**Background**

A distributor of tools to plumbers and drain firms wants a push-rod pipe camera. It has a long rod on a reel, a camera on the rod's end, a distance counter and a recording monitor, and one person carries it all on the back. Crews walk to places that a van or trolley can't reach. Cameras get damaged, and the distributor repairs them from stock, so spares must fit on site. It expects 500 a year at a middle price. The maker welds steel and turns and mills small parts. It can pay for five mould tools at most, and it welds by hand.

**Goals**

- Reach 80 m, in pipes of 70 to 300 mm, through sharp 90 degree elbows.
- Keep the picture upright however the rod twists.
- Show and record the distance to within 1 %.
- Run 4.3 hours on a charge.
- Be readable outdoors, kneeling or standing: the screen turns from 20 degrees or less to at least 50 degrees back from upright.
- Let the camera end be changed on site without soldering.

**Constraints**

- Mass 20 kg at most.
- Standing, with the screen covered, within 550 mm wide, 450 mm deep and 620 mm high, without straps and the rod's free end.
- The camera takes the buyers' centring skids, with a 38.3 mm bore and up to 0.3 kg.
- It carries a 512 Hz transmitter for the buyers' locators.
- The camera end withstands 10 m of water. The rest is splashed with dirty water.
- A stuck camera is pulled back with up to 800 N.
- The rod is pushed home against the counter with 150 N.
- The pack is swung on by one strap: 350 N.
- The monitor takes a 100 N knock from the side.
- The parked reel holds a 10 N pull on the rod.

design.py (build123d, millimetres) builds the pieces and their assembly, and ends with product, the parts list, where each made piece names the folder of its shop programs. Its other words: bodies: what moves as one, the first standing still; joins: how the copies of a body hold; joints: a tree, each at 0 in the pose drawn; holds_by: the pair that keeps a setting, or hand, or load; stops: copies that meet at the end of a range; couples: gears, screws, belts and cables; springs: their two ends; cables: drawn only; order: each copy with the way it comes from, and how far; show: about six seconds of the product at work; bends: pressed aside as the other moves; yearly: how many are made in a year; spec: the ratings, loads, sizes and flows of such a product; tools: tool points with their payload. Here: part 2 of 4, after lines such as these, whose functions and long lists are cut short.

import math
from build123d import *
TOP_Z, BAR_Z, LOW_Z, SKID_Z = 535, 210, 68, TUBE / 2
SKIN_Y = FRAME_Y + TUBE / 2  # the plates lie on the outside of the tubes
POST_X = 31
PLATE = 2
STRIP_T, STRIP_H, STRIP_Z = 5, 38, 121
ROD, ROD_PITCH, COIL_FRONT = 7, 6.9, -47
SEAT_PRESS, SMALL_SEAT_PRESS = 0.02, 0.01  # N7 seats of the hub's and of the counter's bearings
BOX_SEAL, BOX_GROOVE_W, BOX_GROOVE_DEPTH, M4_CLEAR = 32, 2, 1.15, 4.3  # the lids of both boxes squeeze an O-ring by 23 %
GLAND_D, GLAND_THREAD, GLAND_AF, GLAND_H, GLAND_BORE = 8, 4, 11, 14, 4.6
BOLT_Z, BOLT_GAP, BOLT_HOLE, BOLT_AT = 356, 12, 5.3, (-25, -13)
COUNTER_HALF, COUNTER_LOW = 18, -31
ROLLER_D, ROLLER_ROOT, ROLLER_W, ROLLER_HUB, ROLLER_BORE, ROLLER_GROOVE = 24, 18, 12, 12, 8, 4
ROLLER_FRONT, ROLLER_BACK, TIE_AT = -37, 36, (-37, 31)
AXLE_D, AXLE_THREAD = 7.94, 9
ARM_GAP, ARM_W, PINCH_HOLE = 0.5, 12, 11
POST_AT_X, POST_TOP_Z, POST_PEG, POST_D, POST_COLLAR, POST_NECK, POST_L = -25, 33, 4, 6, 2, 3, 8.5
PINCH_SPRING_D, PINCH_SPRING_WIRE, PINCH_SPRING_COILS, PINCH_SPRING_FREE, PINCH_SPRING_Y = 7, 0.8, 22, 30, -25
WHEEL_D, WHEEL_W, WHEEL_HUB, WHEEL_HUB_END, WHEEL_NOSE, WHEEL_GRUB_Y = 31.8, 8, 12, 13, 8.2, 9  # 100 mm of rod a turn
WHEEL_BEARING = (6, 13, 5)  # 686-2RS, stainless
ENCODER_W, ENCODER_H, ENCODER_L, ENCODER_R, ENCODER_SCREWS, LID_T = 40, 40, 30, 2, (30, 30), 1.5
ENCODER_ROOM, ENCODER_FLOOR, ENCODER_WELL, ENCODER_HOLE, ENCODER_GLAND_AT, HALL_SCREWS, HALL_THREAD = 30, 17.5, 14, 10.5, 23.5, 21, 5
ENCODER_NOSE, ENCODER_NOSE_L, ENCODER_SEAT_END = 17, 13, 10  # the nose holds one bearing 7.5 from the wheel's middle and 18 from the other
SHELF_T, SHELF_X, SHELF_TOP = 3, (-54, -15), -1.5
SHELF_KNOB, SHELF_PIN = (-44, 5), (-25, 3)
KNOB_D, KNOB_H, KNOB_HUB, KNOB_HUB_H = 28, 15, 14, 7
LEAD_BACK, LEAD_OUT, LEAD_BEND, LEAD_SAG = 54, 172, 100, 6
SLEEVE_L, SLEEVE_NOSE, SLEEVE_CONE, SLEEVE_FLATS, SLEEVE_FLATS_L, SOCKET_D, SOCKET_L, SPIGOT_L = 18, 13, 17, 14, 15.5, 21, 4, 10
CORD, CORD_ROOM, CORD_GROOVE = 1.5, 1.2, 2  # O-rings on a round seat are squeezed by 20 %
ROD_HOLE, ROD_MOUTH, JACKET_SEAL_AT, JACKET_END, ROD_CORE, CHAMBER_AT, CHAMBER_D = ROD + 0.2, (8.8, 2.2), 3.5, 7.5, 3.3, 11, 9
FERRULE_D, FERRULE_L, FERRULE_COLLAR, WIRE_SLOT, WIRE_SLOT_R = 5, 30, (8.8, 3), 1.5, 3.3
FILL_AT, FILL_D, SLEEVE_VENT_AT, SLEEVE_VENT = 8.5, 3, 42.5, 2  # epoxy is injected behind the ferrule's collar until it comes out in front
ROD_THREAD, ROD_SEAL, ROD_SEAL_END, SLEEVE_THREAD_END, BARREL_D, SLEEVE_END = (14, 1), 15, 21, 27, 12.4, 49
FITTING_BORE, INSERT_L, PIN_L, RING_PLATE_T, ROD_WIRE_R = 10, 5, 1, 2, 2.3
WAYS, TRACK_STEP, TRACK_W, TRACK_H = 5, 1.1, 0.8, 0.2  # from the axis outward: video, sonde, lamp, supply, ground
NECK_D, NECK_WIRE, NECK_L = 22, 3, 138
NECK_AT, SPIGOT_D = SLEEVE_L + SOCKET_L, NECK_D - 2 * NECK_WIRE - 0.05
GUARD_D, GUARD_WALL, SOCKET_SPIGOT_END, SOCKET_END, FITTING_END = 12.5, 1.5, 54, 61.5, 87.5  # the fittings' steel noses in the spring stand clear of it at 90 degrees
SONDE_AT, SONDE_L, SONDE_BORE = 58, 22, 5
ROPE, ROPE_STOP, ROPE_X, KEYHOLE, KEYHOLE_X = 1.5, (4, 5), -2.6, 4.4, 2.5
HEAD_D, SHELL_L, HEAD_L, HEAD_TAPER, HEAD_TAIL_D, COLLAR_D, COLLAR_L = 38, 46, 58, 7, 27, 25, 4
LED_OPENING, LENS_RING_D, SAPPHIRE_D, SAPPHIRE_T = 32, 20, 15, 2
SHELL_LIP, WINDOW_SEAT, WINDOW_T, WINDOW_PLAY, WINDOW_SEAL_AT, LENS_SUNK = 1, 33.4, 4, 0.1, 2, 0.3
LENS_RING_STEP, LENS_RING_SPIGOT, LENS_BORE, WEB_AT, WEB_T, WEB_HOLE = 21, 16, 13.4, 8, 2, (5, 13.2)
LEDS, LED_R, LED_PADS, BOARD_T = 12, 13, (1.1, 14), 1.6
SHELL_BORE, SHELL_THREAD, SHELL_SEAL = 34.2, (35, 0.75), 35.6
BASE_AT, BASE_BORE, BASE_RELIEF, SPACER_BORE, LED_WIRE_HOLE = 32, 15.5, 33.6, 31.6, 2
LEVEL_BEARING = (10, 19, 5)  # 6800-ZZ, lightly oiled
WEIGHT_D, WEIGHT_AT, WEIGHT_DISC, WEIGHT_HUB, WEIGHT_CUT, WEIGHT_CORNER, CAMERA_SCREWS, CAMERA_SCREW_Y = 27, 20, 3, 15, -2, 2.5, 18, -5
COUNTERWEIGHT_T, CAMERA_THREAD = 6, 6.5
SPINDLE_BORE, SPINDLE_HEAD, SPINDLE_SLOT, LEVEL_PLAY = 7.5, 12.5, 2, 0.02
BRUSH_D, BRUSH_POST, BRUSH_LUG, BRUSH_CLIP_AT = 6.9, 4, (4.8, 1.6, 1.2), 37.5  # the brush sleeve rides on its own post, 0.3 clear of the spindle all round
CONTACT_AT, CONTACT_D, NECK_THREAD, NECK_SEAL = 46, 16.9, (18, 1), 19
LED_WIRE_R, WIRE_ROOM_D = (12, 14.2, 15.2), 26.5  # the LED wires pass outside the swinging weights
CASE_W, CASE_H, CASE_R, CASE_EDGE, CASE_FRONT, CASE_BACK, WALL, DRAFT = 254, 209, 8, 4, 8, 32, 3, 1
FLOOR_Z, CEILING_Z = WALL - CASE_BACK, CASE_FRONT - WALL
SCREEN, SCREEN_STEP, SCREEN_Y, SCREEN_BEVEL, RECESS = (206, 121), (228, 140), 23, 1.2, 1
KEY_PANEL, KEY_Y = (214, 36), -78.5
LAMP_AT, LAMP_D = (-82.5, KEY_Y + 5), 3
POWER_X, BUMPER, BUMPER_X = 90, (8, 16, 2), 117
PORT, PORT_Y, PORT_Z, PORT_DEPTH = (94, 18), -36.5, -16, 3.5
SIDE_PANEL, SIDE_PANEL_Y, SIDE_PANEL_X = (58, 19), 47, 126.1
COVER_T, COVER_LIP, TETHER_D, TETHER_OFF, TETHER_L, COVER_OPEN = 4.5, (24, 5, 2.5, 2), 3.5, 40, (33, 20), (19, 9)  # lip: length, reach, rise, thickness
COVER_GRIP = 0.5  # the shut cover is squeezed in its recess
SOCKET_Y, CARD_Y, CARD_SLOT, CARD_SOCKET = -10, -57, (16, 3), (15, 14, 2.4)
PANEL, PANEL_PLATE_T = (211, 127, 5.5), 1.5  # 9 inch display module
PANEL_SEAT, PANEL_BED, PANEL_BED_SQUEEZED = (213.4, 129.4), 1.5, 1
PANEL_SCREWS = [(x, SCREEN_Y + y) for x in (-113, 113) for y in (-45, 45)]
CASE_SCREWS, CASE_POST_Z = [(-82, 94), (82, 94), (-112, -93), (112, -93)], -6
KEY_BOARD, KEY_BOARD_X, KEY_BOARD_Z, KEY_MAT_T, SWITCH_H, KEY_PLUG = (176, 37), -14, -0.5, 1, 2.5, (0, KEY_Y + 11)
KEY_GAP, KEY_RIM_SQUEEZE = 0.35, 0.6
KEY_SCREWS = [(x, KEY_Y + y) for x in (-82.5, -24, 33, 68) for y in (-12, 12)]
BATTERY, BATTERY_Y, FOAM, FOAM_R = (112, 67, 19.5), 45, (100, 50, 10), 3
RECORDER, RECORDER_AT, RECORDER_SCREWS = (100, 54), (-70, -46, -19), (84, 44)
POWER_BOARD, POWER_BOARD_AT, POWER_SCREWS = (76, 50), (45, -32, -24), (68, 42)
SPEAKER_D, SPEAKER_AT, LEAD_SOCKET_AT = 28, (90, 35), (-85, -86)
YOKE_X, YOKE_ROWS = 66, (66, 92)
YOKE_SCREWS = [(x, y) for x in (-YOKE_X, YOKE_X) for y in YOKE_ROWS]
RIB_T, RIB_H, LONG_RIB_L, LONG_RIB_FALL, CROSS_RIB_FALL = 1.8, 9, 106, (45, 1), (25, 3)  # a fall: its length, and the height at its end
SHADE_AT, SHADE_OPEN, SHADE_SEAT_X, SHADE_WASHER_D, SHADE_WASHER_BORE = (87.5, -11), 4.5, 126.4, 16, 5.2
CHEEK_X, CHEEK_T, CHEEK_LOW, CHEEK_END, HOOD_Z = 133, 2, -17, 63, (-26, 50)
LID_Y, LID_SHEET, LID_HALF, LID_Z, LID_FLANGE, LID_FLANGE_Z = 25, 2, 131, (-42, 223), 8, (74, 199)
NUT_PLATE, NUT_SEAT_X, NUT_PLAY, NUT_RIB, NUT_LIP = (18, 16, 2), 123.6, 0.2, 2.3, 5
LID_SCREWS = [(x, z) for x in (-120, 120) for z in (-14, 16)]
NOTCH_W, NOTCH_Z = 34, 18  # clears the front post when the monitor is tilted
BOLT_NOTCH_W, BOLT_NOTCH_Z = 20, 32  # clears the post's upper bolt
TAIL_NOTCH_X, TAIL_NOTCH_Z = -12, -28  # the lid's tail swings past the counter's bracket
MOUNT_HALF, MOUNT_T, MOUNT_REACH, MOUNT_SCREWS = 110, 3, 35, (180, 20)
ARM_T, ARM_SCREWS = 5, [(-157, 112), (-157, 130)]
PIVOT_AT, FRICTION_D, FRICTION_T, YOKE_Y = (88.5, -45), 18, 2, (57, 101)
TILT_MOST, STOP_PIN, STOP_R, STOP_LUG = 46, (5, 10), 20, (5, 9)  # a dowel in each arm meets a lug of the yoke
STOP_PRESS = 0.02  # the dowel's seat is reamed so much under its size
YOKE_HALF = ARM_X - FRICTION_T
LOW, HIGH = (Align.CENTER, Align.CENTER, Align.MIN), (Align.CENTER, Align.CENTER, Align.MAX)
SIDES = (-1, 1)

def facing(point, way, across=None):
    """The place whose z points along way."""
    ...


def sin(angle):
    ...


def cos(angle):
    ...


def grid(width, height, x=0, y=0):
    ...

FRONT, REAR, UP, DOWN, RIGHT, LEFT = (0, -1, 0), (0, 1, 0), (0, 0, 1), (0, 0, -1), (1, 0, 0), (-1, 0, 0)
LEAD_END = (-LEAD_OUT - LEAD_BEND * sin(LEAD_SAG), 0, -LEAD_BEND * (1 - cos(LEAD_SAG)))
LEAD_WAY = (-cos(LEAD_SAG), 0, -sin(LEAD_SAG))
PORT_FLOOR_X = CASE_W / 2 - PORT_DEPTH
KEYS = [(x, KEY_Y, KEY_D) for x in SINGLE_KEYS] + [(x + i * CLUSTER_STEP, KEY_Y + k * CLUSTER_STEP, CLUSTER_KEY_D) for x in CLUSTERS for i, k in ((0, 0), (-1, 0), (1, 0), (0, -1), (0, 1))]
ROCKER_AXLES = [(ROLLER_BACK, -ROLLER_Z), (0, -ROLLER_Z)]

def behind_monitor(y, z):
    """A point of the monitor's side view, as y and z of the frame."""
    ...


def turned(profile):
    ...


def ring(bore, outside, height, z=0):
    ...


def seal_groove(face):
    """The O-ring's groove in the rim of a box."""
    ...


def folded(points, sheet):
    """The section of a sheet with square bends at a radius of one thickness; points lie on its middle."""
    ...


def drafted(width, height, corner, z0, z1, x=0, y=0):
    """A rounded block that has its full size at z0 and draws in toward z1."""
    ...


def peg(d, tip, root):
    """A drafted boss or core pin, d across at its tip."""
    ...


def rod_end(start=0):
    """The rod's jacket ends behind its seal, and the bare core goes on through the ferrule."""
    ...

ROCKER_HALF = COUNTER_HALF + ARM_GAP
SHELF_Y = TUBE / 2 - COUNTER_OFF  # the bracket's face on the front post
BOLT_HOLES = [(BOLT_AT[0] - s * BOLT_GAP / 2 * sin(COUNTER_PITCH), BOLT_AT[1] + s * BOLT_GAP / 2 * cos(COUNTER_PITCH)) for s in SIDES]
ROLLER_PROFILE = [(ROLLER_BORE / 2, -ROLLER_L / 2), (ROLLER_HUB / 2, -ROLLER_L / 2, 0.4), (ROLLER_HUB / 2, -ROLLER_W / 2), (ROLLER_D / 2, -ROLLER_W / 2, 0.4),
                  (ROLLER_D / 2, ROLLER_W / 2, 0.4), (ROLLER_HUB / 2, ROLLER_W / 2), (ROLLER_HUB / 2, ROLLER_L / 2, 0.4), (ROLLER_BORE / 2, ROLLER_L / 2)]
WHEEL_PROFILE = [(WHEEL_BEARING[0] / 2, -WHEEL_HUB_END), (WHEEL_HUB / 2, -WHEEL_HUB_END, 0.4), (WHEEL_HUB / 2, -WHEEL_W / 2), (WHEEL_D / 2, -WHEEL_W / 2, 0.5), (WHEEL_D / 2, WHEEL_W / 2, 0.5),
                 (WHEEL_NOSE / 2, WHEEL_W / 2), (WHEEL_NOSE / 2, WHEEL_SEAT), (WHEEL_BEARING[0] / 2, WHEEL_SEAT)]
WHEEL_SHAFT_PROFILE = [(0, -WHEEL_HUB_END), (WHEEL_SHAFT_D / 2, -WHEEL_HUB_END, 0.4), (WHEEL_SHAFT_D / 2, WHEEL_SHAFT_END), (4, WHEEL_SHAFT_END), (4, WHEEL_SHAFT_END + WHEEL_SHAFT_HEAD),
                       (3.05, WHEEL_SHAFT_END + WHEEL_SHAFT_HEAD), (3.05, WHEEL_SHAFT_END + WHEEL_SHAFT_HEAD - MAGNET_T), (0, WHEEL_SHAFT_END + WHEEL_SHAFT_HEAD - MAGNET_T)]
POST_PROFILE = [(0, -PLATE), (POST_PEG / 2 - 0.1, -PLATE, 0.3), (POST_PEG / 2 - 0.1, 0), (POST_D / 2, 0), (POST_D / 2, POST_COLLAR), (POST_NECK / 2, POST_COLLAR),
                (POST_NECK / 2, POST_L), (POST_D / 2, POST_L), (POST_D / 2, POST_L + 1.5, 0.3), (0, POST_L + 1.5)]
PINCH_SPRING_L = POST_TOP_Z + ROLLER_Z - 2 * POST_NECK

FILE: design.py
def make_counter_bracket():
    y, z = SHELF_Y + SHELF_T / 2, COUNTER_LOW - SHELF_T / 2
    section = folded([(y, SHELF_TOP), (y, z), (COUNTER_HALF, z)], SHELF_T)
    with BuildPart() as bracket:
        with BuildSketch(Plane.YZ.offset(SHELF_X[0])):
            add(section)
        extrude(amount=SHELF_X[1] - SHELF_X[0])
        fillet(bracket.edges().filter_by(Axis.Y).group_by(Axis.Z)[-1] + bracket.edges().filter_by(Axis.Z).group_by(Axis.Y)[-1], 4)
        with Locations(*[facing((x, y, z), REAR) for x, z in BOLT_HOLES]):
            Cylinder(BOLT_HOLE / 2, SHELF_T, mode=Mode.SUBTRACT)
        for place, d in ((SHELF_KNOB, 5.5), (SHELF_PIN, 4)):
            with Locations((*place, z)):
                Cylinder(d / 2, SHELF_T, mode=Mode.SUBTRACT)
    return bracket.part


def make_roller():
    with BuildPart() as roller:
        add(turned(ROLLER_PROFILE))
        Torus(ROLLER_ROOT / 2 + ROLLER_GROOVE, ROLLER_GROOVE, mode=Mode.SUBTRACT)
    return roller.part


def axle_profile(half):
    return [(0, -half + AXLE_THREAD), (2, -half + AXLE_THREAD), (2, -half), (AXLE_D / 2, -half, 0.3), (AXLE_D / 2, half, 0.3), (2, half), (2, half - AXLE_THREAD), (0, half - AXLE_THREAD)]


def make_roller_axle():
    return turned(axle_profile(COUNTER_HALF - PLATE))


def make_rocker_axle():
    return turned(axle_profile(ROCKER_HALF))


def make_rocker_arm():
    with BuildPart() as arm:
        with BuildSketch():
            SlotCenterPoint(((POST_AT_X + ROLLER_BACK) / 2, 0), (ROLLER_BACK, 0), ARM_W)
            with Locations(*[(x, 0) for x, _ in ROCKER_AXLES]):
                Circle(M4_CLEAR / 2, mode=Mode.SUBTRACT)
            with Locations((POST_AT_X, 0)):
                Circle(POST_PEG / 2, mode=Mode.SUBTRACT)
        extrude(amount=PLATE)
    return arm.part


def make_spring_post():
    return turned(POST_PROFILE)


def make_pinch_spring():
    return ring(PINCH_SPRING_D - 2 * PINCH_SPRING_WIRE, PINCH_SPRING_D, PINCH_SPRING_L)


def make_measuring_wheel():  # its rim is knurled
    with BuildPart() as wheel:
        add(turned(WHEEL_PROFILE))
        with Locations(facing((0, 0, -WHEEL_GRUB_Y), REAR)):
            Cylinder(3 / 2, WHEEL_HUB, align=LOW, mode=Mode.SUBTRACT)
    return wheel.part


def make_wheel_shaft():
    return turned(WHEEL_SHAFT_PROFILE)


def encoder_outline():
    with BuildSketch() as outline:
        RectangleRounded(ENCODER_W, ENCODER_H, ENCODER_R)
        with Locations(*grid(*ENCODER_SCREWS)):
            Circle(3.4 / 2, mode=Mode.SUBTRACT)
    return outline.sketch


def make_encoder_box():
    seat, width, tip, end = (WHEEL_BEARING[1] - SMALL_SEAT_PRESS) / 2, WHEEL_BEARING[2], -ENCODER_NOSE_L, ENCODER_SEAT_END
    with BuildPart() as box:
        extrude(encoder_outline(), amount=ENCODER_L)
        Cylinder(ENCODER_NOSE / 2, ENCODER_NOSE_L, align=HIGH)
        add(turned([(0, tip), (seat + 0.3, tip), (seat, tip + 0.3), (seat, tip + width), (ENCODER_HOLE / 2, tip + width), (ENCODER_HOLE / 2, end - width), (seat, end - width), (seat, end, 0.3),
                    (ENCODER_WELL / 2, end), (ENCODER_WELL / 2, ENCODER_FLOOR), (ENCODER_ROOM / 2, ENCODER_FLOOR), (ENCODER_ROOM / 2, ENCODER_L), (0, ENCODER_L)]), mode=Mode.SUBTRACT)
        with Locations(*[(0, s * HALL_SCREWS / 2, ENCODER_FLOOR) for s in SIDES]):
            Cylinder(2 / 2, HALL_THREAD, align=HIGH, mode=Mode.SUBTRACT)
        with Locations(*[facing((0, 0, ENCODER_GLAND_AT), out) for out in (RIGHT, FRONT)]):
            Cylinder(GLAND_D / 2, ENCODER_W, align=LOW, mode=Mode.SUBTRACT)
        add(seal_groove(ENCODER_L), mode=Mode.SUBTRACT)
    return box.part


def make_encoder_lid():
    with BuildPart() as lid:
        extrude(encoder_outline(), amount=LID_T)
    return lid.part


def make_hall_board():
    with BuildPart() as board:
        with BuildSketch():
            Circle(ENCODER_ROOM / 2 - 0.5)
            with Locations(*[(0, s * HALL_SCREWS / 2) for s in SIDES]):
                Circle(2.2 / 2, mode=Mode.SUBTRACT)
        extrude(amount=BOARD_T)
    return board.part


def make_star_knob(stud):
    with BuildPart() as knob:
        with BuildSketch(Plane.XY.offset(KNOB_HUB_H)) as star:
            Circle(KNOB_D / 2)
            with PolarLocations(KNOB_D * 0.56, 7):
                Circle(KNOB_D * 0.15, mode=Mode.SUBTRACT)
            fillet(star.vertices(), KNOB_D * 0.06)
        extrude(amount=KNOB_H - KNOB_HUB_H)
        chamfer(knob.faces().sort_by(Axis.Z)[-1].edges(), 0.8)
        add(turned([(0, -stud), (2.5, -stud, 0.5), (2.5, 0), (KNOB_HUB / 2, 0), (KNOB_HUB / 2 + 1, KNOB_HUB_H), (0, KNOB_HUB_H)]))
    return knob.part


# ======== Rod end, neck and head

ROD_GROOVE, JACKET_GROOVE, JACKET_SEAL_END = ROD_SEAL - 2 * CORD_ROOM, ROD + 2 * CORD_ROOM, JACKET_SEAL_AT + CORD_GROOVE
INSERT_AT = SLEEVE_END - INSERT_L
SLEEVE_PROFILE = [(ROD_MOUTH[0] / 2, 0), (SLEEVE_NOSE / 2, 0, 0.6), (SLEEVE_CONE / 2, SLEEVE_L), (ROD_GROOVE / 2, SLEEVE_L), (ROD_GROOVE / 2, ROD_SEAL_END), (ROD_THREAD[0] / 2, ROD_SEAL_END),
                  (ROD_THREAD[0] / 2, SLEEVE_THREAD_END - 0.8), (BARREL_D / 2, SLEEVE_THREAD_END), (BARREL_D / 2, SLEEVE_END, 0.4), (FITTING_BORE / 2, SLEEVE_END), (FITTING_BORE / 2, INSERT_AT),
                  (CHAMBER_D / 2, INSERT_AT), (CHAMBER_D / 2, CHAMBER_AT), (ROD_HOLE / 2, CHAMBER_AT), (ROD_HOLE / 2, JACKET_SEAL_END),
                  (JACKET_GROOVE / 2, JACKET_SEAL_END), (JACKET_GROOVE / 2, JACKET_SEAL_AT), (ROD_HOLE / 2, JACKET_SEAL_AT), (ROD_HOLE / 2, ROD_MOUTH[1])]
FERRULE_PROFILE = [(ROD_CORE / 2, 0), (FERRULE_COLLAR[0] / 2, 0, 0.2), (FERRULE_COLLAR[0] / 2, FERRULE_COLLAR[1]), (FERRULE_D / 2, FERRULE_COLLAR[1]), (FERRULE_D / 2, FERRULE_L, 0.3), (ROD_CORE / 2, FERRULE_L)]
RING_PLATE_AT, RING_PLATE_END, RING_PLATE_SEAT, ROD_THREAD_END = SLEEVE_END + PIN_L, SLEEVE_END + PIN_L + RING_PLATE_T, ROD_THREAD[0] - ROD_THREAD[1], SLEEVE_THREAD_END + 1.2
SOCKET_THROAT = [(RING_PLATE_SEAT / 2, RING_PLATE_END), (RING_PLATE_SEAT / 2, ROD_THREAD_END), (ROD_THREAD[0] / 2, ROD_THREAD_END), (ROD_THREAD[0] / 2, ROD_SEAL_END), (ROD_SEAL / 2, ROD_SEAL_END)]
SOCKET_FLOOR, FITTING_FLOOR = SOCKET_END - GUARD_WALL, FITTING_END - GUARD_WALL
SOCKET_PROFILE = [(ROD_SEAL / 2, SLEEVE_L, 0.3), (SLEEVE_CONE / 2, SLEEVE_L), (SOCKET_D / 2, SLEEVE_L + 2), (SOCKET_D / 2, NECK_AT), (SPIGOT_D / 2, NECK_AT), (SPIGOT_D / 2, SOCKET_SPIGOT_END, 0.8),
                  (GUARD_D / 2, SOCKET_SPIGOT_END), (GUARD_D / 2, SOCKET_END, 0.6), (0, SOCKET_END), (0, SOCKET_FLOOR), (FITTING_BORE / 2, SOCKET_FLOOR), (FITTING_BORE / 2, RING_PLATE_END), *SOCKET_THROAT]
FITTING_AT, SPIGOT_END = CONTACT_AT + RING_PLATE_T + PIN_L, HEAD_L + COLLAR_L + SPIGOT_L
NECK_GROOVE, NECK_SEAL_AT, NECK_THREAD_END = NECK_SEAL - 2 * CORD_ROOM, HEAD_L - 3, FITTING_AT - 1.2
FITTING_PROFILE = [(0, -FITTING_END), (GUARD_D / 2, -FITTING_END, 0.6), (GUARD_D / 2, -SPIGOT_END), (SPIGOT_D / 2, -SPIGOT_END, 0.8), (SPIGOT_D / 2, -HEAD_L - COLLAR_L),
                   (COLLAR_D / 2, -HEAD_L - COLLAR_L, 0.8), (COLLAR_D / 2, -HEAD_L, 0.4), (NECK_GROOVE / 2, -HEAD_L), (NECK_GROOVE / 2, -NECK_SEAL_AT), (NECK_THREAD[0] / 2, -NECK_SEAL_AT),
                   (NECK_THREAD[0] / 2, -FITTING_AT, 0.7), (FITTING_BORE / 2, -FITTING_AT), (FITTING_BORE / 2, -FITTING_FLOOR), (0, -FITTING_FLOOR)]
THREAD_AT, SEAL_AT = (BASE_AT + 1.5, BASE_AT + 7.5), SHELL_L - 5
HEAD_GROOVE, GROOVE_AT = SHELL_SEAL - 2 * CORD_ROOM, (SEAL_AT + 1.5, SEAL_AT + 1.5 + CORD_GROOVE)
WINDOW_BACK, WINDOW_REST, WINDOW_SEAL_END = SHELL_LIP + WINDOW_T, SHELL_LIP + WINDOW_T + WINDOW_PLAY, WINDOW_SEAL_AT + CORD_GROOVE
SHELL_PROFILE = [(SHELL_SEAL / 2, -SHELL_L, 0.3), (HEAD_D / 2, -SHELL_L, 0.2), (HEAD_D / 2, 0, 0.8), (LED_OPENING / 2, 0), (LED_OPENING / 2, -SHELL_LIP), (WINDOW_SEAT / 2, -SHELL_LIP),
                 (WINDOW_SEAT / 2, -WINDOW_BACK), (SHELL_BORE / 2, -WINDOW_BACK - 2), (SHELL_BORE / 2, 0.5 - THREAD_AT[0]), (SHELL_THREAD[0] / 2, 0.5 - THREAD_AT[0]), (SHELL_THREAD[0] / 2, -SEAL_AT),
                 (SHELL_SEAL / 2, -SEAL_AT)]
LEVEL_SEAT, SEAT_END = LEVEL_BEARING[1] + LEVEL_PLAY, BASE_AT + 2 * LEVEL_BEARING[2]
WIRE_ROOM = (SEAT_END + 1, SEAT_END + 3)
WIRE_WAY = Vector(0, LED_WIRE_R[1], -BASE_AT), Vector(0, LED_WIRE_R[0], -sum(WIRE_ROOM) / 2)
BASE_PROFILE = [(NECK_SEAL / 2, -HEAD_L, 0.4), (HEAD_TAIL_D / 2, -HEAD_L), (HEAD_D / 2, HEAD_TAPER - HEAD_L), (HEAD_D / 2, -SHELL_L, 0.2), (SHELL_SEAL / 2 - 0.05, -SHELL_L), (SHELL_SEAL / 2 - 0.05, -GROOVE_AT[1]),
                (HEAD_GROOVE / 2, -GROOVE_AT[1]), (HEAD_GROOVE / 2, -GROOVE_AT[0]), (SHELL_SEAL / 2 - 0.05, -GROOVE_AT[0]), (SHELL_SEAL / 2 - 0.05, -SEAL_AT - 0.5), (BASE_RELIEF / 2, -SEAL_AT - 0.5),
                (BASE_RELIEF / 2, -THREAD_AT[1]), (SHELL_THREAD[0] / 2, -THREAD_AT[1]), (SHELL_THREAD[0] / 2, -THREAD_AT[0], 0.5), (SPACER_BORE / 2 - 0.03, -THREAD_AT[0]), (SPACER_BORE / 2 - 0.03, -BASE_AT), (LEVEL_SEAT / 2, -BASE_AT, 0.3),
                (LEVEL_SEAT / 2, -SEAT_END), (BASE_BORE / 2, -SEAT_END), (BASE_BORE / 2, -WIRE_ROOM[0]), (WIRE_ROOM_D / 2, -WIRE_ROOM[0]), (WIRE_ROOM_D / 2, -WIRE_ROOM[1]), (BASE_BORE / 2, -WIRE_ROOM[1]), (BASE_BORE / 2, -CONTACT_AT),
                (CONTACT_D / 2, -CONTACT_AT), (CONTACT_D / 2, -NECK_THREAD_END), (NECK_THREAD[0] / 2, -NECK_THREAD_END), (NECK_THREAD[0] / 2, -NECK_SEAL_AT), (NECK_SEAL / 2, -NECK_SEAL_AT)]
WINDOW_D, WINDOW_BORE, WINDOW_GROOVE, LENS_GROOVE = WINDOW_SEAT - 0.1, LENS_RING_D + 0.1, WINDOW_SEAT - 2 * CORD_ROOM, LENS_RING_D + 0.1 - 2 * CORD_ROOM
WINDOW_PROFILE = [(WINDOW_BORE / 2, -WINDOW_BACK, 0.3), (WINDOW_D / 2, -WINDOW_BACK), (WINDOW_D / 2, -WINDOW_SEAL_END), (WINDOW_GROOVE / 2, -WINDOW_SEAL_END), (WINDOW_GROOVE / 2, -WINDOW_SEAL_AT),
                  (WINDOW_D / 2, -WINDOW_SEAL_AT), (WINDOW_D / 2, -SHELL_LIP), (WINDOW_BORE / 2, -SHELL_LIP)]
WEB_BACK, SAPPHIRE_BACK = WEB_AT + WEB_T, LENS_SUNK + SAPPHIRE_T
LENS_RING_PROFILE = [(LENS_BORE / 2, -WEB_BACK), (LENS_RING_SPIGOT / 2 - 0.05, -WEB_BACK, 0.3), (LENS_RING_SPIGOT / 2 - 0.05, -WEB_AT), (LENS_RING_STEP / 2, -WEB_AT), (LENS_RING_STEP / 2, -WINDOW_REST),
                     (LENS_RING_D / 2, -WINDOW_REST), (LENS_RING_D / 2, -WINDOW_SEAL_END), (LENS_GROOVE / 2, -WINDOW_SEAL_END), (LENS_GROOVE / 2, -WINDOW_SEAL_AT), (LENS_RING_D / 2, -WINDOW_SEAL_AT),
                     (LENS_RING_D / 2, -LENS_SUNK, 0.3), (SAPPHIRE_D / 2 + 0.1, -LENS_SUNK), (SAPPHIRE_D / 2 + 0.1, -SAPPHIRE_BACK), (LENS_BORE / 2, -SAPPHIRE_BACK)]
SPACER_D, SPACER_RIM = SHELL_BORE - 0.2, WINDOW_SEAT - 0.2
SPACER_PROFILE = [(SPACER_BORE / 2, -THREAD_AT[0]), (SPACER_D / 2, -THREAD_AT[0]), (SPACER_D / 2, -WEB_BACK), (SPACER_RIM / 2, -WEB_AT), (SPACER_RIM / 2, -WINDOW_REST), (SPACER_BORE / 2, -WINDOW_REST),
                  (SPACER_BORE / 2, -WEB_AT), (LENS_RING_SPIGOT / 2, -WEB_AT), (LENS_RING_SPIGOT / 2, -WEB_BACK), (SPACER_BORE / 2, -WEB_BACK)]
SPINDLE_PROFILE = [(SPINDLE_BORE / 2, -SEAT_END - 1.5), (SPINDLE_HEAD / 2, -SEAT_END - 1.5, 0.3), (SPINDLE_HEAD / 2, -SEAT_END), (4.995, -SEAT_END), (4.995, -WEIGHT_AT - 2, 0.4), (SPINDLE_BORE / 2, -WEIGHT_AT - 2)]
WEIGHT_PROFILE = [(5, -BASE_AT), (SPINDLE_HEAD / 2, -BASE_AT), (SPINDLE_HEAD / 2, 1 - BASE_AT), (WEIGHT_D / 2, 1 - BASE_AT, 0.3), (WEIGHT_D / 2, -WEIGHT_AT, 0.3), (5, -WEIGHT_AT)]
WEIGHT_GRUB_AT = (WEIGHT_AT + WEIGHT_DISC + BASE_AT - 1) / 2


def make_rod_lead():
    with BuildPart() as lead:
        with BuildLine() as path:
            Line((LEAD_BACK, 0, 0), (-LEAD_OUT, 0, 0))
            TangentArc((-LEAD_OUT, 0, 0), LEAD_END, tangent=LEFT)
        with BuildSketch(Plane((LEAD_BACK, 0, 0), x_dir=UP, z_dir=RIGHT)):
            Circle(ROD / 2)
        sweep(path=path.line)
        add(facing(LEAD_END, LEAD_WAY, FRONT) * rod_end())
    return lead.part


def make_rod_sleeve():  # ends the rod in front; the ferrule's collar pulls on its shoulder, and its barrel lies inside the neck
    with BuildPart() as sleeve:
        add(turned(SLEEVE_PROFILE))
        with BuildSketch():
            Circle(SLEEVE_CONE)
            RegularPolygon(SLEEVE_FLATS / 2, 6, major_radius=False, rotation=30, mode=Mode.SUBTRACT)
        extrude(amount=SLEEVE_FLATS_L, mode=Mode.SUBTRACT)
        for z, d in ((FILL_AT, FILL_D), (SLEEVE_VENT_AT, SLEEVE_VENT)):
            with Locations(facing((0, 0, z), LEFT)):
                Cylinder(d / 2, SLEEVE_CONE, align=LOW, mode=Mode.SUBTRACT)
    return sleeve.part


def make_core_ferrule():  # is crimped on 30 mm of roughened core, wet with epoxy: 311 mm2, or 3.2 MPa at the proof pull of 1000 N. The wires pass its collar in slots
    with BuildPart() as ferrule:
        add(turned(FERRULE_PROFILE))
        with BuildSketch():
            with PolarLocations(WIRE_SLOT_R + FERRULE_D / 2, WAYS):
                SlotCenterToCenter(FERRULE_D, WIRE_SLOT)
        extrude(amount=FERRULE_COLLAR[1], mode=Mode.SUBTRACT)
    return ferrule.part


def keyhole(z):
    """The rope's stop goes through the hole and over to the slot; the lead then takes the hole, and is potted in it."""
    with BuildPart() as cut:
        with BuildSketch(Plane.XY.offset(z)):
            with Locations((KEYHOLE_X, 0)):
                Circle(KEYHOLE / 2)
            SlotCenterToCenter(-2 * ROPE_X, ROPE + 0.2)
        extrude(amount=GUARD_WALL)
    return cut.part


def make_neck_socket():  # the neck screws on the rod's sleeve
    with BuildPart() as socket:
        add(turned(SOCKET_PROFILE))
        add(keyhole(SOCKET_FLOOR), mode=Mode.SUBTRACT)
    return socket.part


def make_neck_spring():  # close-wound: an initial tension of 80 N holds the head out straight
    return ring(NECK_D - 2 * NECK_WIRE, NECK_D, NECK_L)


def make_neck_fitting():  # its nose sheathes the whole sonde
    with BuildPart() as fitting:
        add(turned(FITTING_PROFILE))
        add(keyhole(-FITTING_END), mode=Mode.SUBTRACT)
    return fitting.part


def make_head_shell():
    return turned(SHELL_PROFILE)


def make_head_base():
    with BuildPart() as base:
        add(turned(BASE_PROFILE))
        mouth, end = WIRE_WAY
        with Locations(facing(end, mouth - end)):  # the way of the LED wires
            Cylinder(LED_WIRE_HOLE / 2, (mouth - end).length + 1, align=LOW, mode=Mode.SUBTRACT)
    return base.part


def make_lens_ring():  # is centred in the heat sleeve's web, and passes blows on to it
    return turned(LENS_RING_PROFILE)


def make_led_window():  # lies between the shell's lip and the heat sleeve's rim
    return turned(WINDOW_PROFILE)


def make_led_board():
    return ring(LENS_RING_STEP + 0.4, SPACER_BORE - 0.2, BOARD_T)


def make_heat_sleeve():  # holds and cools the LED board on the base, so that the shell screws on without twisting its wires
    with BuildPart() as sleeve:
        add(turned(SPACER_PROFILE))
        with Locations((0, WEB_HOLE[1], -WEB_BACK)):
            Cylinder(WEB_HOLE[0] / 2, WEB_T, align=LOW, mode=Mode.SUBTRACT)
    return sleeve.part


def make_spindle():  # the slot in its head takes the brush sleeve round by a lug, and puts no side load on it
    with BuildPart() as spindle:
        add(turned(SPINDLE_PROFILE))
        with Locations((0, 0, SPINDLE_PROFILE[0][1])):
            Box(SPINDLE_HEAD, SPINDLE_SLOT, SPINDLE_SLOT, align=(Align.MIN, Align.CENTER, Align.MIN), mode=Mode.SUBTRACT)
    return spindle.part


def make_weight():  # carries the camera and hangs it upright
    with BuildPart() as weight:
        add(turned(WEIGHT_PROFILE))
        with BuildSketch(Plane.XY.offset(-WEIGHT_AT - WEIGHT_DISC)) as upper_half:
            with Locations((0, WEIGHT_CUT)):
                Rectangle(2 * WEIGHT_D, WEIGHT_D, align=(Align.CENTER, Align.MIN))
            Circle(WEIGHT_HUB / 2, mode=Mode.SUBTRACT)
            fillet([v for v in upper_half.vertices() if abs(v.X) < WEIGHT_D / 2 and v.Y < 0], WEIGHT_CORNER)
        extrude(amount=-BASE_AT, mode=Mode.SUBTRACT)
        with Locations(*[(s * CAMERA_SCREWS / 2, CAMERA_SCREW_Y, -WEIGHT_AT) for s in SIDES]):
            Cylinder(2 / 2, CAMERA_THREAD, align=HIGH, mode=Mode.SUBTRACT)
        with Locations(facing((0, 0, -WEIGHT_GRUB_AT), REAR)):
            Cylinder(3 / 2, WEIGHT_HUB, align=LOW, mode=Mode.SUBTRACT)
    return weight.part


def make_counterweight():  # with the weight it rights the camera by 1.5 N mm
    with BuildPart() as weight:
        with BuildSketch() as half:
            Circle(WEIGHT_D / 2)
            Circle(WEIGHT_HUB / 2, mode=Mode.SUBTRACT)
            Rectangle(WEIGHT_D, WEIGHT_D, align=(Align.CENTER, Align.MIN), mode=Mode.SUBTRACT)
            fillet(half.vertices().group_by(Axis.Y)[-1], 0.6)
            with Locations(*[(s * CAMERA_SCREWS / 2, CAMERA_SCREW_Y) for s in SIDES]):
                Circle(2.2 / 2, mode=Mode.SUBTRACT)
        extrude(amount=COUNTERWEIGHT_T)
    return weight.part


def make_camera():
    with BuildPart() as camera:
        add(turned([(0, -WEIGHT_AT), (12.5, -WEIGHT_AT), (12.5, BOARD_T - WEIGHT_AT), (7, BOARD_T - WEIGHT_AT), (7, -11), (6, -11), (6, -3, 0.5), (4, -3), (3, -3.7), (0, -3.2)]))
        with Locations(*[(s * CAMERA_SCREWS / 2, CAMERA_SCREW_Y, -WEIGHT_AT) for s in SIDES]):
            Cylinder(2.2 / 2, BOARD_T, align=LOW, mode=Mode.SUBTRACT)
    return camera.part


def make_ring_plate(seat):
    """Gilt rings round the axis, one for each way: its pin meets it wherever the thread stops."""
    with BuildPart() as plate:
        add(ring(0, seat - 0.1, RING_PLATE_T - TRACK_H, TRACK_H))
        for k in range(WAYS):
            add(ring(max(0, 2 * k * TRACK_STEP - TRACK_W), 2 * k * TRACK_STEP + TRACK_W, TRACK_H))
    return plate.part


def make_contact_plate():
    with BuildPart() as plate:
        add(Pos(0, 0, -CONTACT_AT - RING_PLATE_T) * make_ring_plate(CONTACT_D))
        add(turned([(0, -CONTACT_AT), (BRUSH_POST / 2, -CONTACT_AT), (BRUSH_POST / 2, -36, 0.3), (0, -36)]))
        add(ring(BRUSH_POST - 1, BRUSH_POST, 1, -BRUSH_CLIP_AT - 0.5), mode=Mode.SUBTRACT)
    return plate.part


def make_brush_sleeve():  # a clip in the post's groove keeps it on
    bore, end = BRUSH_POST / 2 + 0.05, SPINDLE_PROFILE[0][1]
    with BuildPart() as sleeve:
        with Locations((0, 0, end)):
            Box(*BRUSH_LUG, align=(Align.MIN, Align.CENTER, Align.MIN))
            Cylinder(bore, BRUSH_LUG[2], align=LOW, mode=Mode.SUBTRACT)
        add(turned([(bore, end), (BRUSH_D / 2, end), (BRUSH_D / 2, -34), (0, -34), (0, -35.5), (bore, -35.5)]))
        add(ring(BRUSH_POST - 0.8, BRUSH_D, 0.9, -BRUSH_CLIP_AT - 0.45))
    return sleeve.part


def make_pin_insert():  # each sprung pin stands at the radius of its own ring; it is drawn pressed in by 0.7
    with BuildPart() as insert:
        Cylinder(FITTING_BORE / 2 - 0.05, INSERT_L, align=HIGH)
        with Locations(*[Rot(0, 0, 2 * k * 360 / WAYS) * Pos(k * TRACK_STEP, 0) for k in range(WAYS)]):
            add(turned([(0, 0), (0.35, 0), (0.35, PIN_L, 0.15), (0, PIN_L)]))
    return insert.part


def make_sonde():
    return ring(SONDE_BORE, FITTING_BORE - 0.1, SONDE_L, -SONDE_AT - SONDE_L)


# ======== Monitor

PANEL_Z = CEILING_Z - PANEL_BED_SQUEEZED - PANEL[2]
NUT_ROOM = [SHADE_AT[1] + s * (NUT_PLATE[0] / 2 + NUT_PLAY) for s in SIDES]  # between the rear shell's ledge and the front shell's rib


def case_half(depth, wall=0):
    """One half of the case from the parting out to depth, or the room in it."""
    end = depth - math.copysign(wall, depth)
    with BuildPart() as half:
        add(drafted(CASE_W - 2 * wall, CASE_H - 2 * wall, CASE_R - wall, 0, end))
        fillet(half.faces().sort_by(Axis.Z)[-1 if depth > 0 else 0].edges(), CASE_EDGE - wall)
    return half.part


def rim(inside, outside, z0, z1):
    """A band that follows the case's outline, between two distances from it."""
    with BuildPart() as band:
        with BuildSketch(Plane.XY.offset(z0)):
            RectangleRounded(CASE_W - 2 * outside, CASE_H - 2 * outside, CASE_R - outside)
            RectangleRounded(CASE_W - 2 * inside, CASE_H - 2 * inside, CASE_R - inside, mode=Mode.SUBTRACT)
        extrude(amount=z1 - z0)
    return band.part


def make_front_shell():
    with BuildPart() as shell:
        add(case_half(CASE_FRONT))
        add(case_half(CASE_FRONT, WALL), mode=Mode.SUBTRACT)
        add(rim(WALL, 1.7, -1.8, 0))  # tongue
        with BuildSketch(Plane.XY.offset(CASE_FRONT)):
            with Locations((0, SCREEN_Y)):
                RectangleRounded(*SCREEN_STEP, 3)
            with Locations((0, KEY_Y)):
                RectangleRounded(*KEY_PANEL, 4)
        extrude(amount=-RECESS, mode=Mode.SUBTRACT)
        with BuildSketch(Plane.XY.offset(CASE_FRONT)):
            with Locations(*[(s * BUMPER_X, KEY_Y) for s in SIDES]):
                RectangleRounded(BUMPER[0] + 0.4, BUMPER[1] + 0.4, 1.2)
        extrude(amount=-0.5, mode=Mode.SUBTRACT)
        with BuildSketch(Plane.XY.offset(CEILING_Z)):
            with Locations((0, SCREEN_Y)):
                RectangleRounded(*SCREEN, 1)
            for x, y, d in [*KEYS, (*LAMP_AT, LAMP_D)]:
                with Locations((x, y)):
                    Circle(d / 2 + 0.25)
            with Locations((POWER_X, KEY_Y)):
                Circle(16.2 / 2)
        extrude(amount=WALL, mode=Mode.SUBTRACT)
        with BuildSketch(Plane.XY.offset(CASE_FRONT - RECESS - SCREEN_BEVEL)):
            with Locations((0, SCREEN_Y)):
                RectangleRounded(*SCREEN, 1)
        extrude(amount=SCREEN_BEVEL, taper=-45, mode=Mode.SUBTRACT)
        for side in SIDES:  # shuts the slot of the shade's nut plate
            add(drafted(4.5, 2, 0.5, CEILING_Z + 1, NUT_ROOM[1], side * (NUT_SEAT_X - NUT_PLATE[2] / 2), SHADE_AT[0]))
        with BuildSketch(Plane.XY.offset(CEILING_Z)):  # locates the display
            with Locations((0, SCREEN_Y)):
                RectangleRounded(PANEL_SEAT[0] + 3, PANEL_SEAT[1] + 3, 2.5)
                RectangleRounded(*PANEL_SEAT, 1, mode=Mode.SUBTRACT)
        extrude(amount=-2.5)
        for places, d, pilot, tip, floor in ((CASE_SCREWS, 6.4, 2.3, CASE_POST_Z, 2.5), (PANEL_SCREWS, 4.8, 1.7, PANEL_Z, 5.2), (KEY_SCREWS, 4.8, 1.7, KEY_BOARD_Z, 5.2)):
            boss, hole = peg(d, tip, CEILING_Z), ring(0, pilot, floor - tip, tip)
            with Locations(*places):
                add(boss)
                add(hole, mode=Mode.SUBTRACT)
    return shell.part


def port_side(side):
    """The plane of a port's floor, with x up the monitor and z outward."""
    return Plane((side * PORT_FLOOR_X, 0, PORT_Z), x_dir=REAR, z_dir=(side, 0, 0))

def port_wall(side):
    """The wall behind a port's recess."""
    return drafted(PORT_DEPTH + 2, PORT[0] + 6, 1, FLOOR_Z - 1, PORT_Z + PORT[1] / 2 + 2.5, side * (PORT_FLOOR_X - 0.5), PORT_Y)


def nut_seat(side):
    """A flat seat on the side wall's inside, for the shade's nut plate."""
    with BuildPart() as seat:
        with Locations((side * (NUT_SEAT_X + 0.5), SHADE_AT[0], SHADE_AT[1] + NUT_PLATE[0] / 2)):
            Box(1, NUT_PLATE[1] + 1, NUT_PLATE[0] + 4, align=HIGH)
    return seat.part


def floor_rib(x, y, angle, length, fall):
    """A drafted rib on the floor, from x, y along angle, that falls toward its far end."""
    with BuildPart() as rib:
        add(drafted(length, RIB_T, 0.5, 0, RIB_H, length / 2))
        with BuildSketch(Plane.XZ):
            Polygon((length - fall[0], RIB_H), (length, fall[1]), (length, RIB_H), align=None)
        extrude(amount=RIB_T, both=True, mode=Mode.SUBTRACT)
    return Pos(x, y, FLOOR_Z) * Rot(0, 0, angle) * rib.part


def make_rear_shell():
    with BuildPart() as shell:
        add(case_half(-CASE_BACK))
        add(case_half(-CASE_BACK, WALL), mode=Mode.SUBTRACT)
        add(rim(WALL + 1, 1.5, -2, 0), mode=Mode.SUBTRACT)
        for side in SIDES:
            add(port_wall(side))
            with BuildSketch(port_side(side)):
                with Locations((PORT_Y, 0)):
                    RectangleRounded(*PORT, 4)
            extrude(amount=PORT_DEPTH + 1, taper=-DRAFT, mode=Mode.SUBTRACT)
            with BuildSketch(port_side(side)):
                with Locations((SOCKET_Y, 0)):
                    Circle(8.2 / 2)
                with Locations(*[(PORT_Y + s * TETHER_OFF, 0) for s in SIDES]):
                    SlotOverall(TETHER_D + 2.4, TETHER_D + 0.3)
                if side < 0:
                    with Locations((CARD_Y, 0)):
                        RectangleRounded(*CARD_SLOT, 0.8)
            extrude(amount=-4, mode=Mode.SUBTRACT)
            with BuildSketch(port_side(side).offset(SIDE_PANEL_X - PORT_FLOOR_X)):
                with Locations((SIDE_PANEL_Y, 0)):
                    RectangleRounded(*SIDE_PANEL, 1.5)
            extrude(amount=1, mode=Mode.SUBTRACT)
            # the shade's pivot: a flat seat outside; inside, two hooked ribs and a ledge hold its nut plate
            add(nut_seat(side))
            with Locations(facing((side * SHADE_SEAT_X, *SHADE_AT), (side, 0, 0))):
                Cylinder(SHADE_WASHER_D / 2 + 0.2, 2, align=LOW, mode=Mode.SUBTRACT)
                Cylinder(5.3 / 2, 5, align=HIGH, mode=Mode.SUBTRACT)
            back, edge, top = NUT_SEAT_X - NUT_PLATE[2] - NUT_RIB, NUT_PLATE[1] / 2 + NUT_RIB, NUT_ROOM[1] - 1
            for s in SIDES:
                add(drafted(6, NUT_RIB, 0.6, FLOOR_Z - 1, top, side * (back + 3), SHADE_AT[0] + s * (edge - NUT_RIB / 2)))
                add(drafted(NUT_RIB, NUT_LIP, 0.6, FLOOR_Z - 1, top, side * (back + NUT_RIB / 2), SHADE_AT[0] + s * (edge - NUT_LIP / 2)))
            add(drafted(4.5, 2, 0.5, FLOOR_Z - 1, NUT_ROOM[0], side * (NUT_SEAT_X - NUT_PLATE[2] / 2), SHADE_AT[0]))
        # posts for the case screws, bosses for the yoke's inserts and the two boards
        with Locations(*CASE_SCREWS):
            add(peg(11, CASE_POST_Z, FLOOR_Z))
            add(peg(6.4, CASE_POST_Z - 2.5, -CASE_BACK), mode=Mode.SUBTRACT)
            add(ring(0, 3.2, 2.5, CASE_POST_Z - 2.5), mode=Mode.SUBTRACT)
        for side in SIDES:  # ribs tie the yoke's bosses to each other and to the walls
            add(floor_rib(side * YOKE_X, (CASE_H - WALL) / 2, -90, LONG_RIB_L, LONG_RIB_FALL))
            add(floor_rib(side * YOKE_X, YOKE_ROWS[0], 90 - side * 90, (CASE_W - WALL) / 2 - YOKE_X, CROSS_RIB_FALL))
        with Locations(*YOKE_SCREWS):
            add(peg(9.4, 9.5 - CASE_BACK, FLOOR_Z))
            add(ring(0, 5, 7.5, -CASE_BACK), mode=Mode.SUBTRACT)
        for (x, y, z), spacing in ((RECORDER_AT, RECORDER_SCREWS), (POWER_BOARD_AT, POWER_SCREWS)):
            with Locations(*grid(*spacing, x, y)):
                add(peg(4.8, z, FLOOR_Z))
                add(ring(0, 1.7, 5.7, z - 5.7), mode=Mode.SUBTRACT)
        # fences for the battery and the loudspeaker, its grille, and the hole for the lead's socket
        with BuildSketch(Plane.XY.offset(FLOOR_Z)):
            with Locations((0, BATTERY_Y)):
                RectangleRounded(BATTERY[0] + 4.2, BATTERY[1] + 4.2, 2.4)
                RectangleRounded(BATTERY[0] + 0.6, BATTERY[1] + 0.6, 0.6, mode=Mode.SUBTRACT)
            with Locations(SPEAKER_AT):
                Circle(SPEAKER_D / 2 + 1.8)
                Circle(SPEAKER_D / 2 + 0.2, mode=Mode.SUBTRACT)
        extrude(amount=2.8)
        with BuildSketch(Plane.XY.offset(FLOOR_Z)):
            for k in range(-2, 3):
                with Locations((SPEAKER_AT[0], SPEAKER_AT[1] + 4.5 * k)):
                    SlotOverall(22 - 2 * k * k, 2)
            with Locations(LEAD_SOCKET_AT):
                Circle(12.2 / 2)
        extrude(amount=-WALL, mode=Mode.SUBTRACT)
    return shell.part


def make_keypad():
    under, foot, tip = CEILING_Z - KEY_MAT_T, KEY_BOARD_Z - KEY_RIM_SQUEEZE, KEY_BOARD_Z + SWITCH_H + KEY_GAP
    with BuildPart() as pad:
        with BuildSketch(Plane.XY.offset(foot)):
            with Locations((KEY_BOARD_X, KEY_Y)):
                RectangleRounded(*KEY_BOARD, 2)
        extrude(amount=CEILING_Z - foot)
        with BuildSketch(Plane.XY.offset(foot)):  # the rim is clamped between shell and board
            with Locations((KEY_BOARD_X, KEY_Y)):
                RectangleRounded(KEY_BOARD[0] - 3, KEY_BOARD[1] - 3, 0.5)
        extrude(amount=under - foot, mode=Mode.SUBTRACT)
        for x, y, d in KEYS:
            with Locations((x, y)):
                add(turned([(0, tip), (1.5, tip), (1.7, under), (d / 2, under), (d / 2, CASE_FRONT, 0.5), (0, CASE_FRONT)]))
        with Locations(LAMP_AT):  # the pilot lamp shines through this pip
            add(turned([(0, under), (LAMP_D / 2, under), (LAMP_D / 2, CASE_FRONT - RECESS + 0.4, 0.4), (0, CASE_FRONT - RECESS + 0.4)]))
        with Locations(*[(x, y, under) for x, y in KEY_SCREWS]):
            Cylinder(5.4 / 2, KEY_MAT_T, align=LOW, mode=Mode.SUBTRACT)
    return pad.part


COVER_EDGE = -(PORT[1] + COVER_GRIP) / 2
LIP_UNDERSIDE = [(COVER_EDGE, COVER_T - 1), (COVER_EDGE - COVER_LIP[1], COVER_T + COVER_LIP[2])]


def make_port_cover():
    r = TETHER_D / 2
    with BuildPart() as cover:
        with BuildSketch():
            RectangleRounded(PORT[1] + COVER_GRIP, PORT[0] + COVER_GRIP, 4)
        extrude(amount=COVER_T)
        fillet(cover.faces().sort_by(Axis.Z)[-1].edges(), 1)
        with BuildSketch():
            RectangleRounded(PORT[1] - 4, PORT[0] - 4, 2)
        extrude(amount=COVER_T - 2, mode=Mode.SUBTRACT)
        with BuildSketch(Plane.XZ):  # the lip stands off the wall, and a fingertip goes under it
            Polygon(*LIP_UNDERSIDE, (COVER_EDGE - COVER_LIP[1], COVER_T + COVER_LIP[2] + COVER_LIP[3]), (COVER_EDGE + COVER_LIP[1], COVER_T), (COVER_EDGE + COVER_LIP[1], COVER_T - 1), align=None)
        extrude(amount=COVER_LIP[0] / 2, both=True)
        for s, length in zip((1, -1), TETHER_L):
            with Locations((0, s * TETHER_OFF)):  # a barb keeps each tether in the wall
                add(turned([(0, -length), (1, -length), (r + 0.6, 3 - length), (r, 3.3 - length), (r, COVER_T - 2), (0, COVER_T - 2)]))
    return cover.part


def slab(size, corner, holes=(), d=2.4):
    with BuildPart() as piece:
        with BuildSketch():
            RectangleRounded(*size[:2], corner)
            if holes:
                with Locations(*holes):
                    Circle(d / 2, mode=Mode.SUBTRACT)
        extrude(amount=size[2])
    return piece.part


def make_panel_plate():  # holds the display in the front shell
    with BuildPart() as plate:
        with BuildSketch():
            with Locations((0, SCREEN_Y)):
                RectangleRounded(2 * PANEL_SCREWS[-1][0] + 10, 104, 4)
            with Locations(*PANEL_SCREWS):
                Circle(2.6 / 2, mode=Mode.SUBTRACT)
            with Locations((-60, -18)):  # for the display's flat cable
                SlotOverall(34, 8, mode=Mode.SUBTRACT)
        extrude(amount=PANEL_PLATE_T)
    return plate.part


def make_display_bed():
    with BuildPart() as bed:
        with BuildSketch():
            RectangleRounded(*PANEL_SEAT, 1)
            RectangleRounded(*SCREEN, 1, mode=Mode.SUBTRACT)
        extrude(amount=PANEL_BED)
    return bed.part


def make_key_board():
    return slab((*KEY_BOARD, BOARD_T), 2, [(x - KEY_BOARD_X, y - KEY_Y) for x, y in KEY_SCREWS])


def make_power_board():
    return slab((*POWER_BOARD, BOARD_T), 2, grid(*POWER_SCREWS))


def make_recorder():
    with BuildPart() as board:
        add(slab((*RECORDER, BOARD_T), 2, grid(*RECORDER_SCREWS)))
        for x, y, size in ((CARD_SOCKET[0] / 2 - PORT_FLOOR_X - RECORDER_AT[0], CARD_Y - RECORDER_AT[1], CARD_SOCKET), (0, -4, (20, 20, 2)), (24, -4, (10, 14, 1.2)), (10, 21, (30, 5, 2.5)), (45, 0, (6, 30, 6))):
            with Locations((x, y, BOARD_T)):  # card socket with its mouth in the port's floor, processor, memory, display plug, wire plugs
                Box(*size, align=LOW)
    return board.part


def make_battery_foam():
    return slab(FOAM, FOAM_R)


def make_battery():
    with BuildPart() as pack:
        Box(*BATTERY, align=LOW)
        fillet(pack.edges().filter_by(Axis.Y), 9)
    return pack.part


def make_power_button():
    return turned([(0, -24), (7, -24), (7, -15), (8, -15), (8, 0), (9, 0), (9, 1.8, 0.6), (6.3, 1.8), (6.3, 1), (6, 1), (6, 2, 0.3), (0, 2)])


def make_socket(mouth):
    return turned([(0, -13), (3.25, -13), (3.25, -8), (4, -8), (4, 0), (5, 0), (5, 2), (mouth / 2, 2), (mouth / 2, -7), (0, -7)])


def make_lead_socket():
    return turned([(0, -8), (3.5, -8), (3.5, -6.5), (6, -6.5), (6, -2), (7.5, -2), (7.5, 0), (6, 0), (6, 9.5, 0.4), (4.8, 9.5), (4.8, 1), (0, 1)])


def make_lead_plug():
    return turned([(0, 1), (4.65, 1), (4.65, 9.5), (6, 9.5), (6, 5.2), (7.5, 5.2, 0.4), (7.5, 13, 0.4), (6.5, 13.4), (6.5, 24), (4.5, 27), (4.5, 35), (2.5, 35), (2.5, 14), (0, 14)])


def make_speaker():
    return turned([(12, 0), (SPEAKER_D / 2, 0), (SPEAKER_D / 2, 1.2), (11, 2.6), (6.75, 2.6), (6.75, 5), (0, 5), (0, 1.4)])


# ======== Shade and mount

def make_hood():
    x, y = CHEEK_X + CHEEK_T / 2, LID_Y + LID_SHEET + CHEEK_T / 2
    section = folded([(-x, CHEEK_LOW), (-x, y), (x, y), (x, CHEEK_LOW)], CHEEK_T)
    top, step = y + CHEEK_T, y - 2.5 * CHEEK_T
    with BuildPart() as hood:
        with BuildSketch(Plane.XY.offset(HOOD_Z[0])):
            add(section)
        extrude(amount=CHEEK_END - HOOD_Z[0])
        with BuildSketch(Plane.ZY) as cheek:
            Polygon((HOOD_Z[0], CHEEK_LOW), (CHEEK_END, CHEEK_LOW), (CHEEK_END, step), (HOOD_Z[1], step), (HOOD_Z[1], top), (HOOD_Z[0], top), align=None)
            fillet(cheek.vertices().group_by(Axis.Y)[0].sort_by(Axis.X)[0], 14)
            fillet(cheek.vertices().group_by(Axis.X)[-1], 2)
            Circle(5.3 / 2, mode=Mode.SUBTRACT)
        extrude(amount=2 * CHEEK_X, both=True, mode=Mode.INTERSECT)
        extrude(lid_cuts(3.4), amount=2 * LID_Y, dir=REAR, mode=Mode.SUBTRACT)
    return hood.part


def lid_cuts(d):
    with BuildSketch(Plane.XZ) as cuts:
        with Locations(*LID_SCREWS):
            Circle(d / 2)
        with Locations((POST_X, NOTCH_Z)):
            RectangleRounded(NOTCH_W, NOTCH_Z - 2 * LID_Z[0], 12, align=(Align.CENTER, Align.MAX))
        with Locations((POST_X, BOLT_NOTCH_Z)):
            RectangleRounded(BOLT_NOTCH_W, BOLT_NOTCH_Z - LID_Z[0], 6, align=(Align.CENTER, Align.MAX))
        with Locations((TAIL_NOTCH_X, TAIL_NOTCH_Z)):
            RectangleRounded(POST_X - TAIL_NOTCH_X, -LID_Z[0], 4, align=(Align.MIN, Align.MAX))
    return cuts.sketch


def make_lid():
    y, turn, low = LID_Y + LID_SHEET / 2, 1.5 * LID_SHEET, LID_Y + LID_SHEET - LID_FLANGE
    front = LID_Z[1] - LID_SHEET / 2
    length = folded([(y, LID_Z[0]), (y, front), (low, front)], LID_SHEET)
    width = folded([(-LID_HALF - turn, low), (-LID_HALF - turn, y), (LID_HALF + turn, y), (LID_HALF + turn, low)], LID_SHEET)
    with BuildPart() as lid:
        with BuildSketch(Plane.YZ):
            add(length)
        extrude(amount=LID_HALF, both=True)
        with BuildSketch(Plane.XY.offset(LID_FLANGE_Z[0])):
            add(width)
        extrude(amount=LID_FLANGE_Z[1] - LID_FLANGE_Z[0])
        extrude(lid_cuts(4.2), amount=2 * LID_Y, dir=REAR, mode=Mode.SUBTRACT)
    return lid.part


SHADE_WASHER_PROFILE = [(SHADE_WASHER_BORE / 2, 0), (SHADE_WASHER_D / 2, 0, 0.3), (SHADE_WASHER_D / 2, CHEEK_X - SHADE_SEAT_X, 0.3), (SHADE_WASHER_BORE / 2, CHEEK_X - SHADE_SEAT_X)]


def make_shade_washer():
    return turned(SHADE_WASHER_PROFILE)


def make_nut_plate():  # spreads the knob's pull and torque on the shell
    return slab(NUT_PLATE, 1, [(0, 0)], CLINCH_NUTS[5][0])


def make_friction_washer():
    return ring(6.5, FRICTION_D, FRICTION_T)


def round_pivot(angle, r, aside=0):
    """A point of the monitor's side view: r from the tilt's axis, as far round as the stop pin comes at this angle."""
    return PIVOT_AT[0] - r * cos(angle) + aside * sin(angle), PIVOT_AT[1] - r * sin(angle) - aside * cos(angle)


def make_monitor_yoke():
    x, z = YOKE_HALF - PLATE / 2, -CASE_BACK - PLATE / 2
    ear, pin, inner, outer = YOKE_Y[1] - PIVOT_AT[0], STOP_PIN[0] / 2, STOP_R - STOP_LUG[0], STOP_R + STOP_LUG[0]
    section = folded([(-x, -80), (-x, z), (x, z), (x, -80)], PLATE)
    with BuildPart() as yoke:
        with BuildSketch(Plane.XZ):
            add(section)
        extrude(amount=-YOKE_Y[1])
        with BuildSketch(Plane.YZ) as side:
            Polygon((YOKE_Y[0], -CASE_BACK), (YOKE_Y[0], PIVOT_AT[1] + pin + 1), round_pivot(0, inner, -pin - 1), round_pivot(TILT_MOST, inner, pin), round_pivot(TILT_MOST, outer, pin),
                    round_pivot(TILT_MOST, outer, pin + STOP_LUG[1]), (YOKE_Y[1], PIVOT_AT[1] - ear / 2), (YOKE_Y[1], -CASE_BACK), align=None)
            fillet([v for v in side.vertices() if v.Y < -CASE_BACK - 1 and v.X < PIVOT_AT[0]], 1.5)
            fillet(side.vertices().group_by(Axis.X)[-1].sort_by(Axis.Y)[0], ear - 1)
            with Locations(PIVOT_AT):
                Circle(6.2 / 2, mode=Mode.SUBTRACT)
        extrude(amount=YOKE_HALF, both=True, mode=Mode.INTERSECT)
        with Locations(*[(x, y, z) for x, y in YOKE_SCREWS]):
            Cylinder(4.5 / 2, PLATE, mode=Mode.SUBTRACT)
        with Locations(*[(x, y, z) for x, y in CASE_SCREWS[:2]]):  # the case opens without taking the monitor off
            Cylinder(8 / 2, PLATE, mode=Mode.SUBTRACT)
    return yoke.part


def make_mount_base():
    x, y = MOUNT_HALF - MOUNT_T / 2, -SKIN_Y - STRIP_T - MOUNT_T / 2
    tip = -SKIN_Y - STRIP_T - MOUNT_REACH
    section = folded([(-x, tip), (-x, y), (x, y), (x, tip)], MOUNT_T)
    with BuildPart() as base:
        with BuildSketch(Plane.XY.offset(STRIP_Z)):
            add(section)
        extrude(amount=STRIP_H / 2, both=True)
        fillet(base.edges().filter_by(Axis.X).group_by(Axis.Y)[0], 5)
        with Locations(*[facing((0, y, z), RIGHT) for y, z in ARM_SCREWS]):
            Cylinder(5.3 / 2, 2 * MOUNT_HALF, mode=Mode.SUBTRACT)
        with Locations(*[facing((x, y, z), REAR) for x, z in grid(*MOUNT_SCREWS, y=STRIP_Z)]):
            Cylinder(5.5 / 2, MOUNT_T, mode=Mode.SUBTRACT)
    return base.part


def make_mount_arm():
    """Its nose is the rest of the monitor's back."""
    low, end = STRIP_Z - STRIP_H / 2, FRICTION_D / 2
    y, z = PIVOT_AT
    outline = [(-146, low), (-170, low), behind_monitor(-88, -CASE_BACK), behind_monitor(-72, -CASE_BACK), behind_monitor(-62, z + end), behind_monitor(y + end, z + end),
               behind_monitor(y + end, z - end), behind_monitor(-50, z - end), (-146, low + STRIP_H)]
    with BuildPart() as arm:
        with BuildSketch() as side:
            Polygon(*outline, align=None)
            fillet(side.vertices().sort_by(Axis.Y)[-2:], end - 0.5)
            fillet([v for v in side.vertices() if v.Y < BAR_Z], 4)
            with Locations(*ARM_SCREWS):
                Circle(5 / 2, mode=Mode.SUBTRACT)
            with Locations(behind_monitor(y, z)):
                Circle(6.2 / 2, mode=Mode.SUBTRACT)
            with Locations(behind_monitor(*round_pivot(0, STOP_R))):
                Circle((STOP_PIN[0] - STOP_PRESS) / 2, mode=Mode.SUBTRACT)
        extrude(amount=ARM_T, dir=UP)
    return arm.part
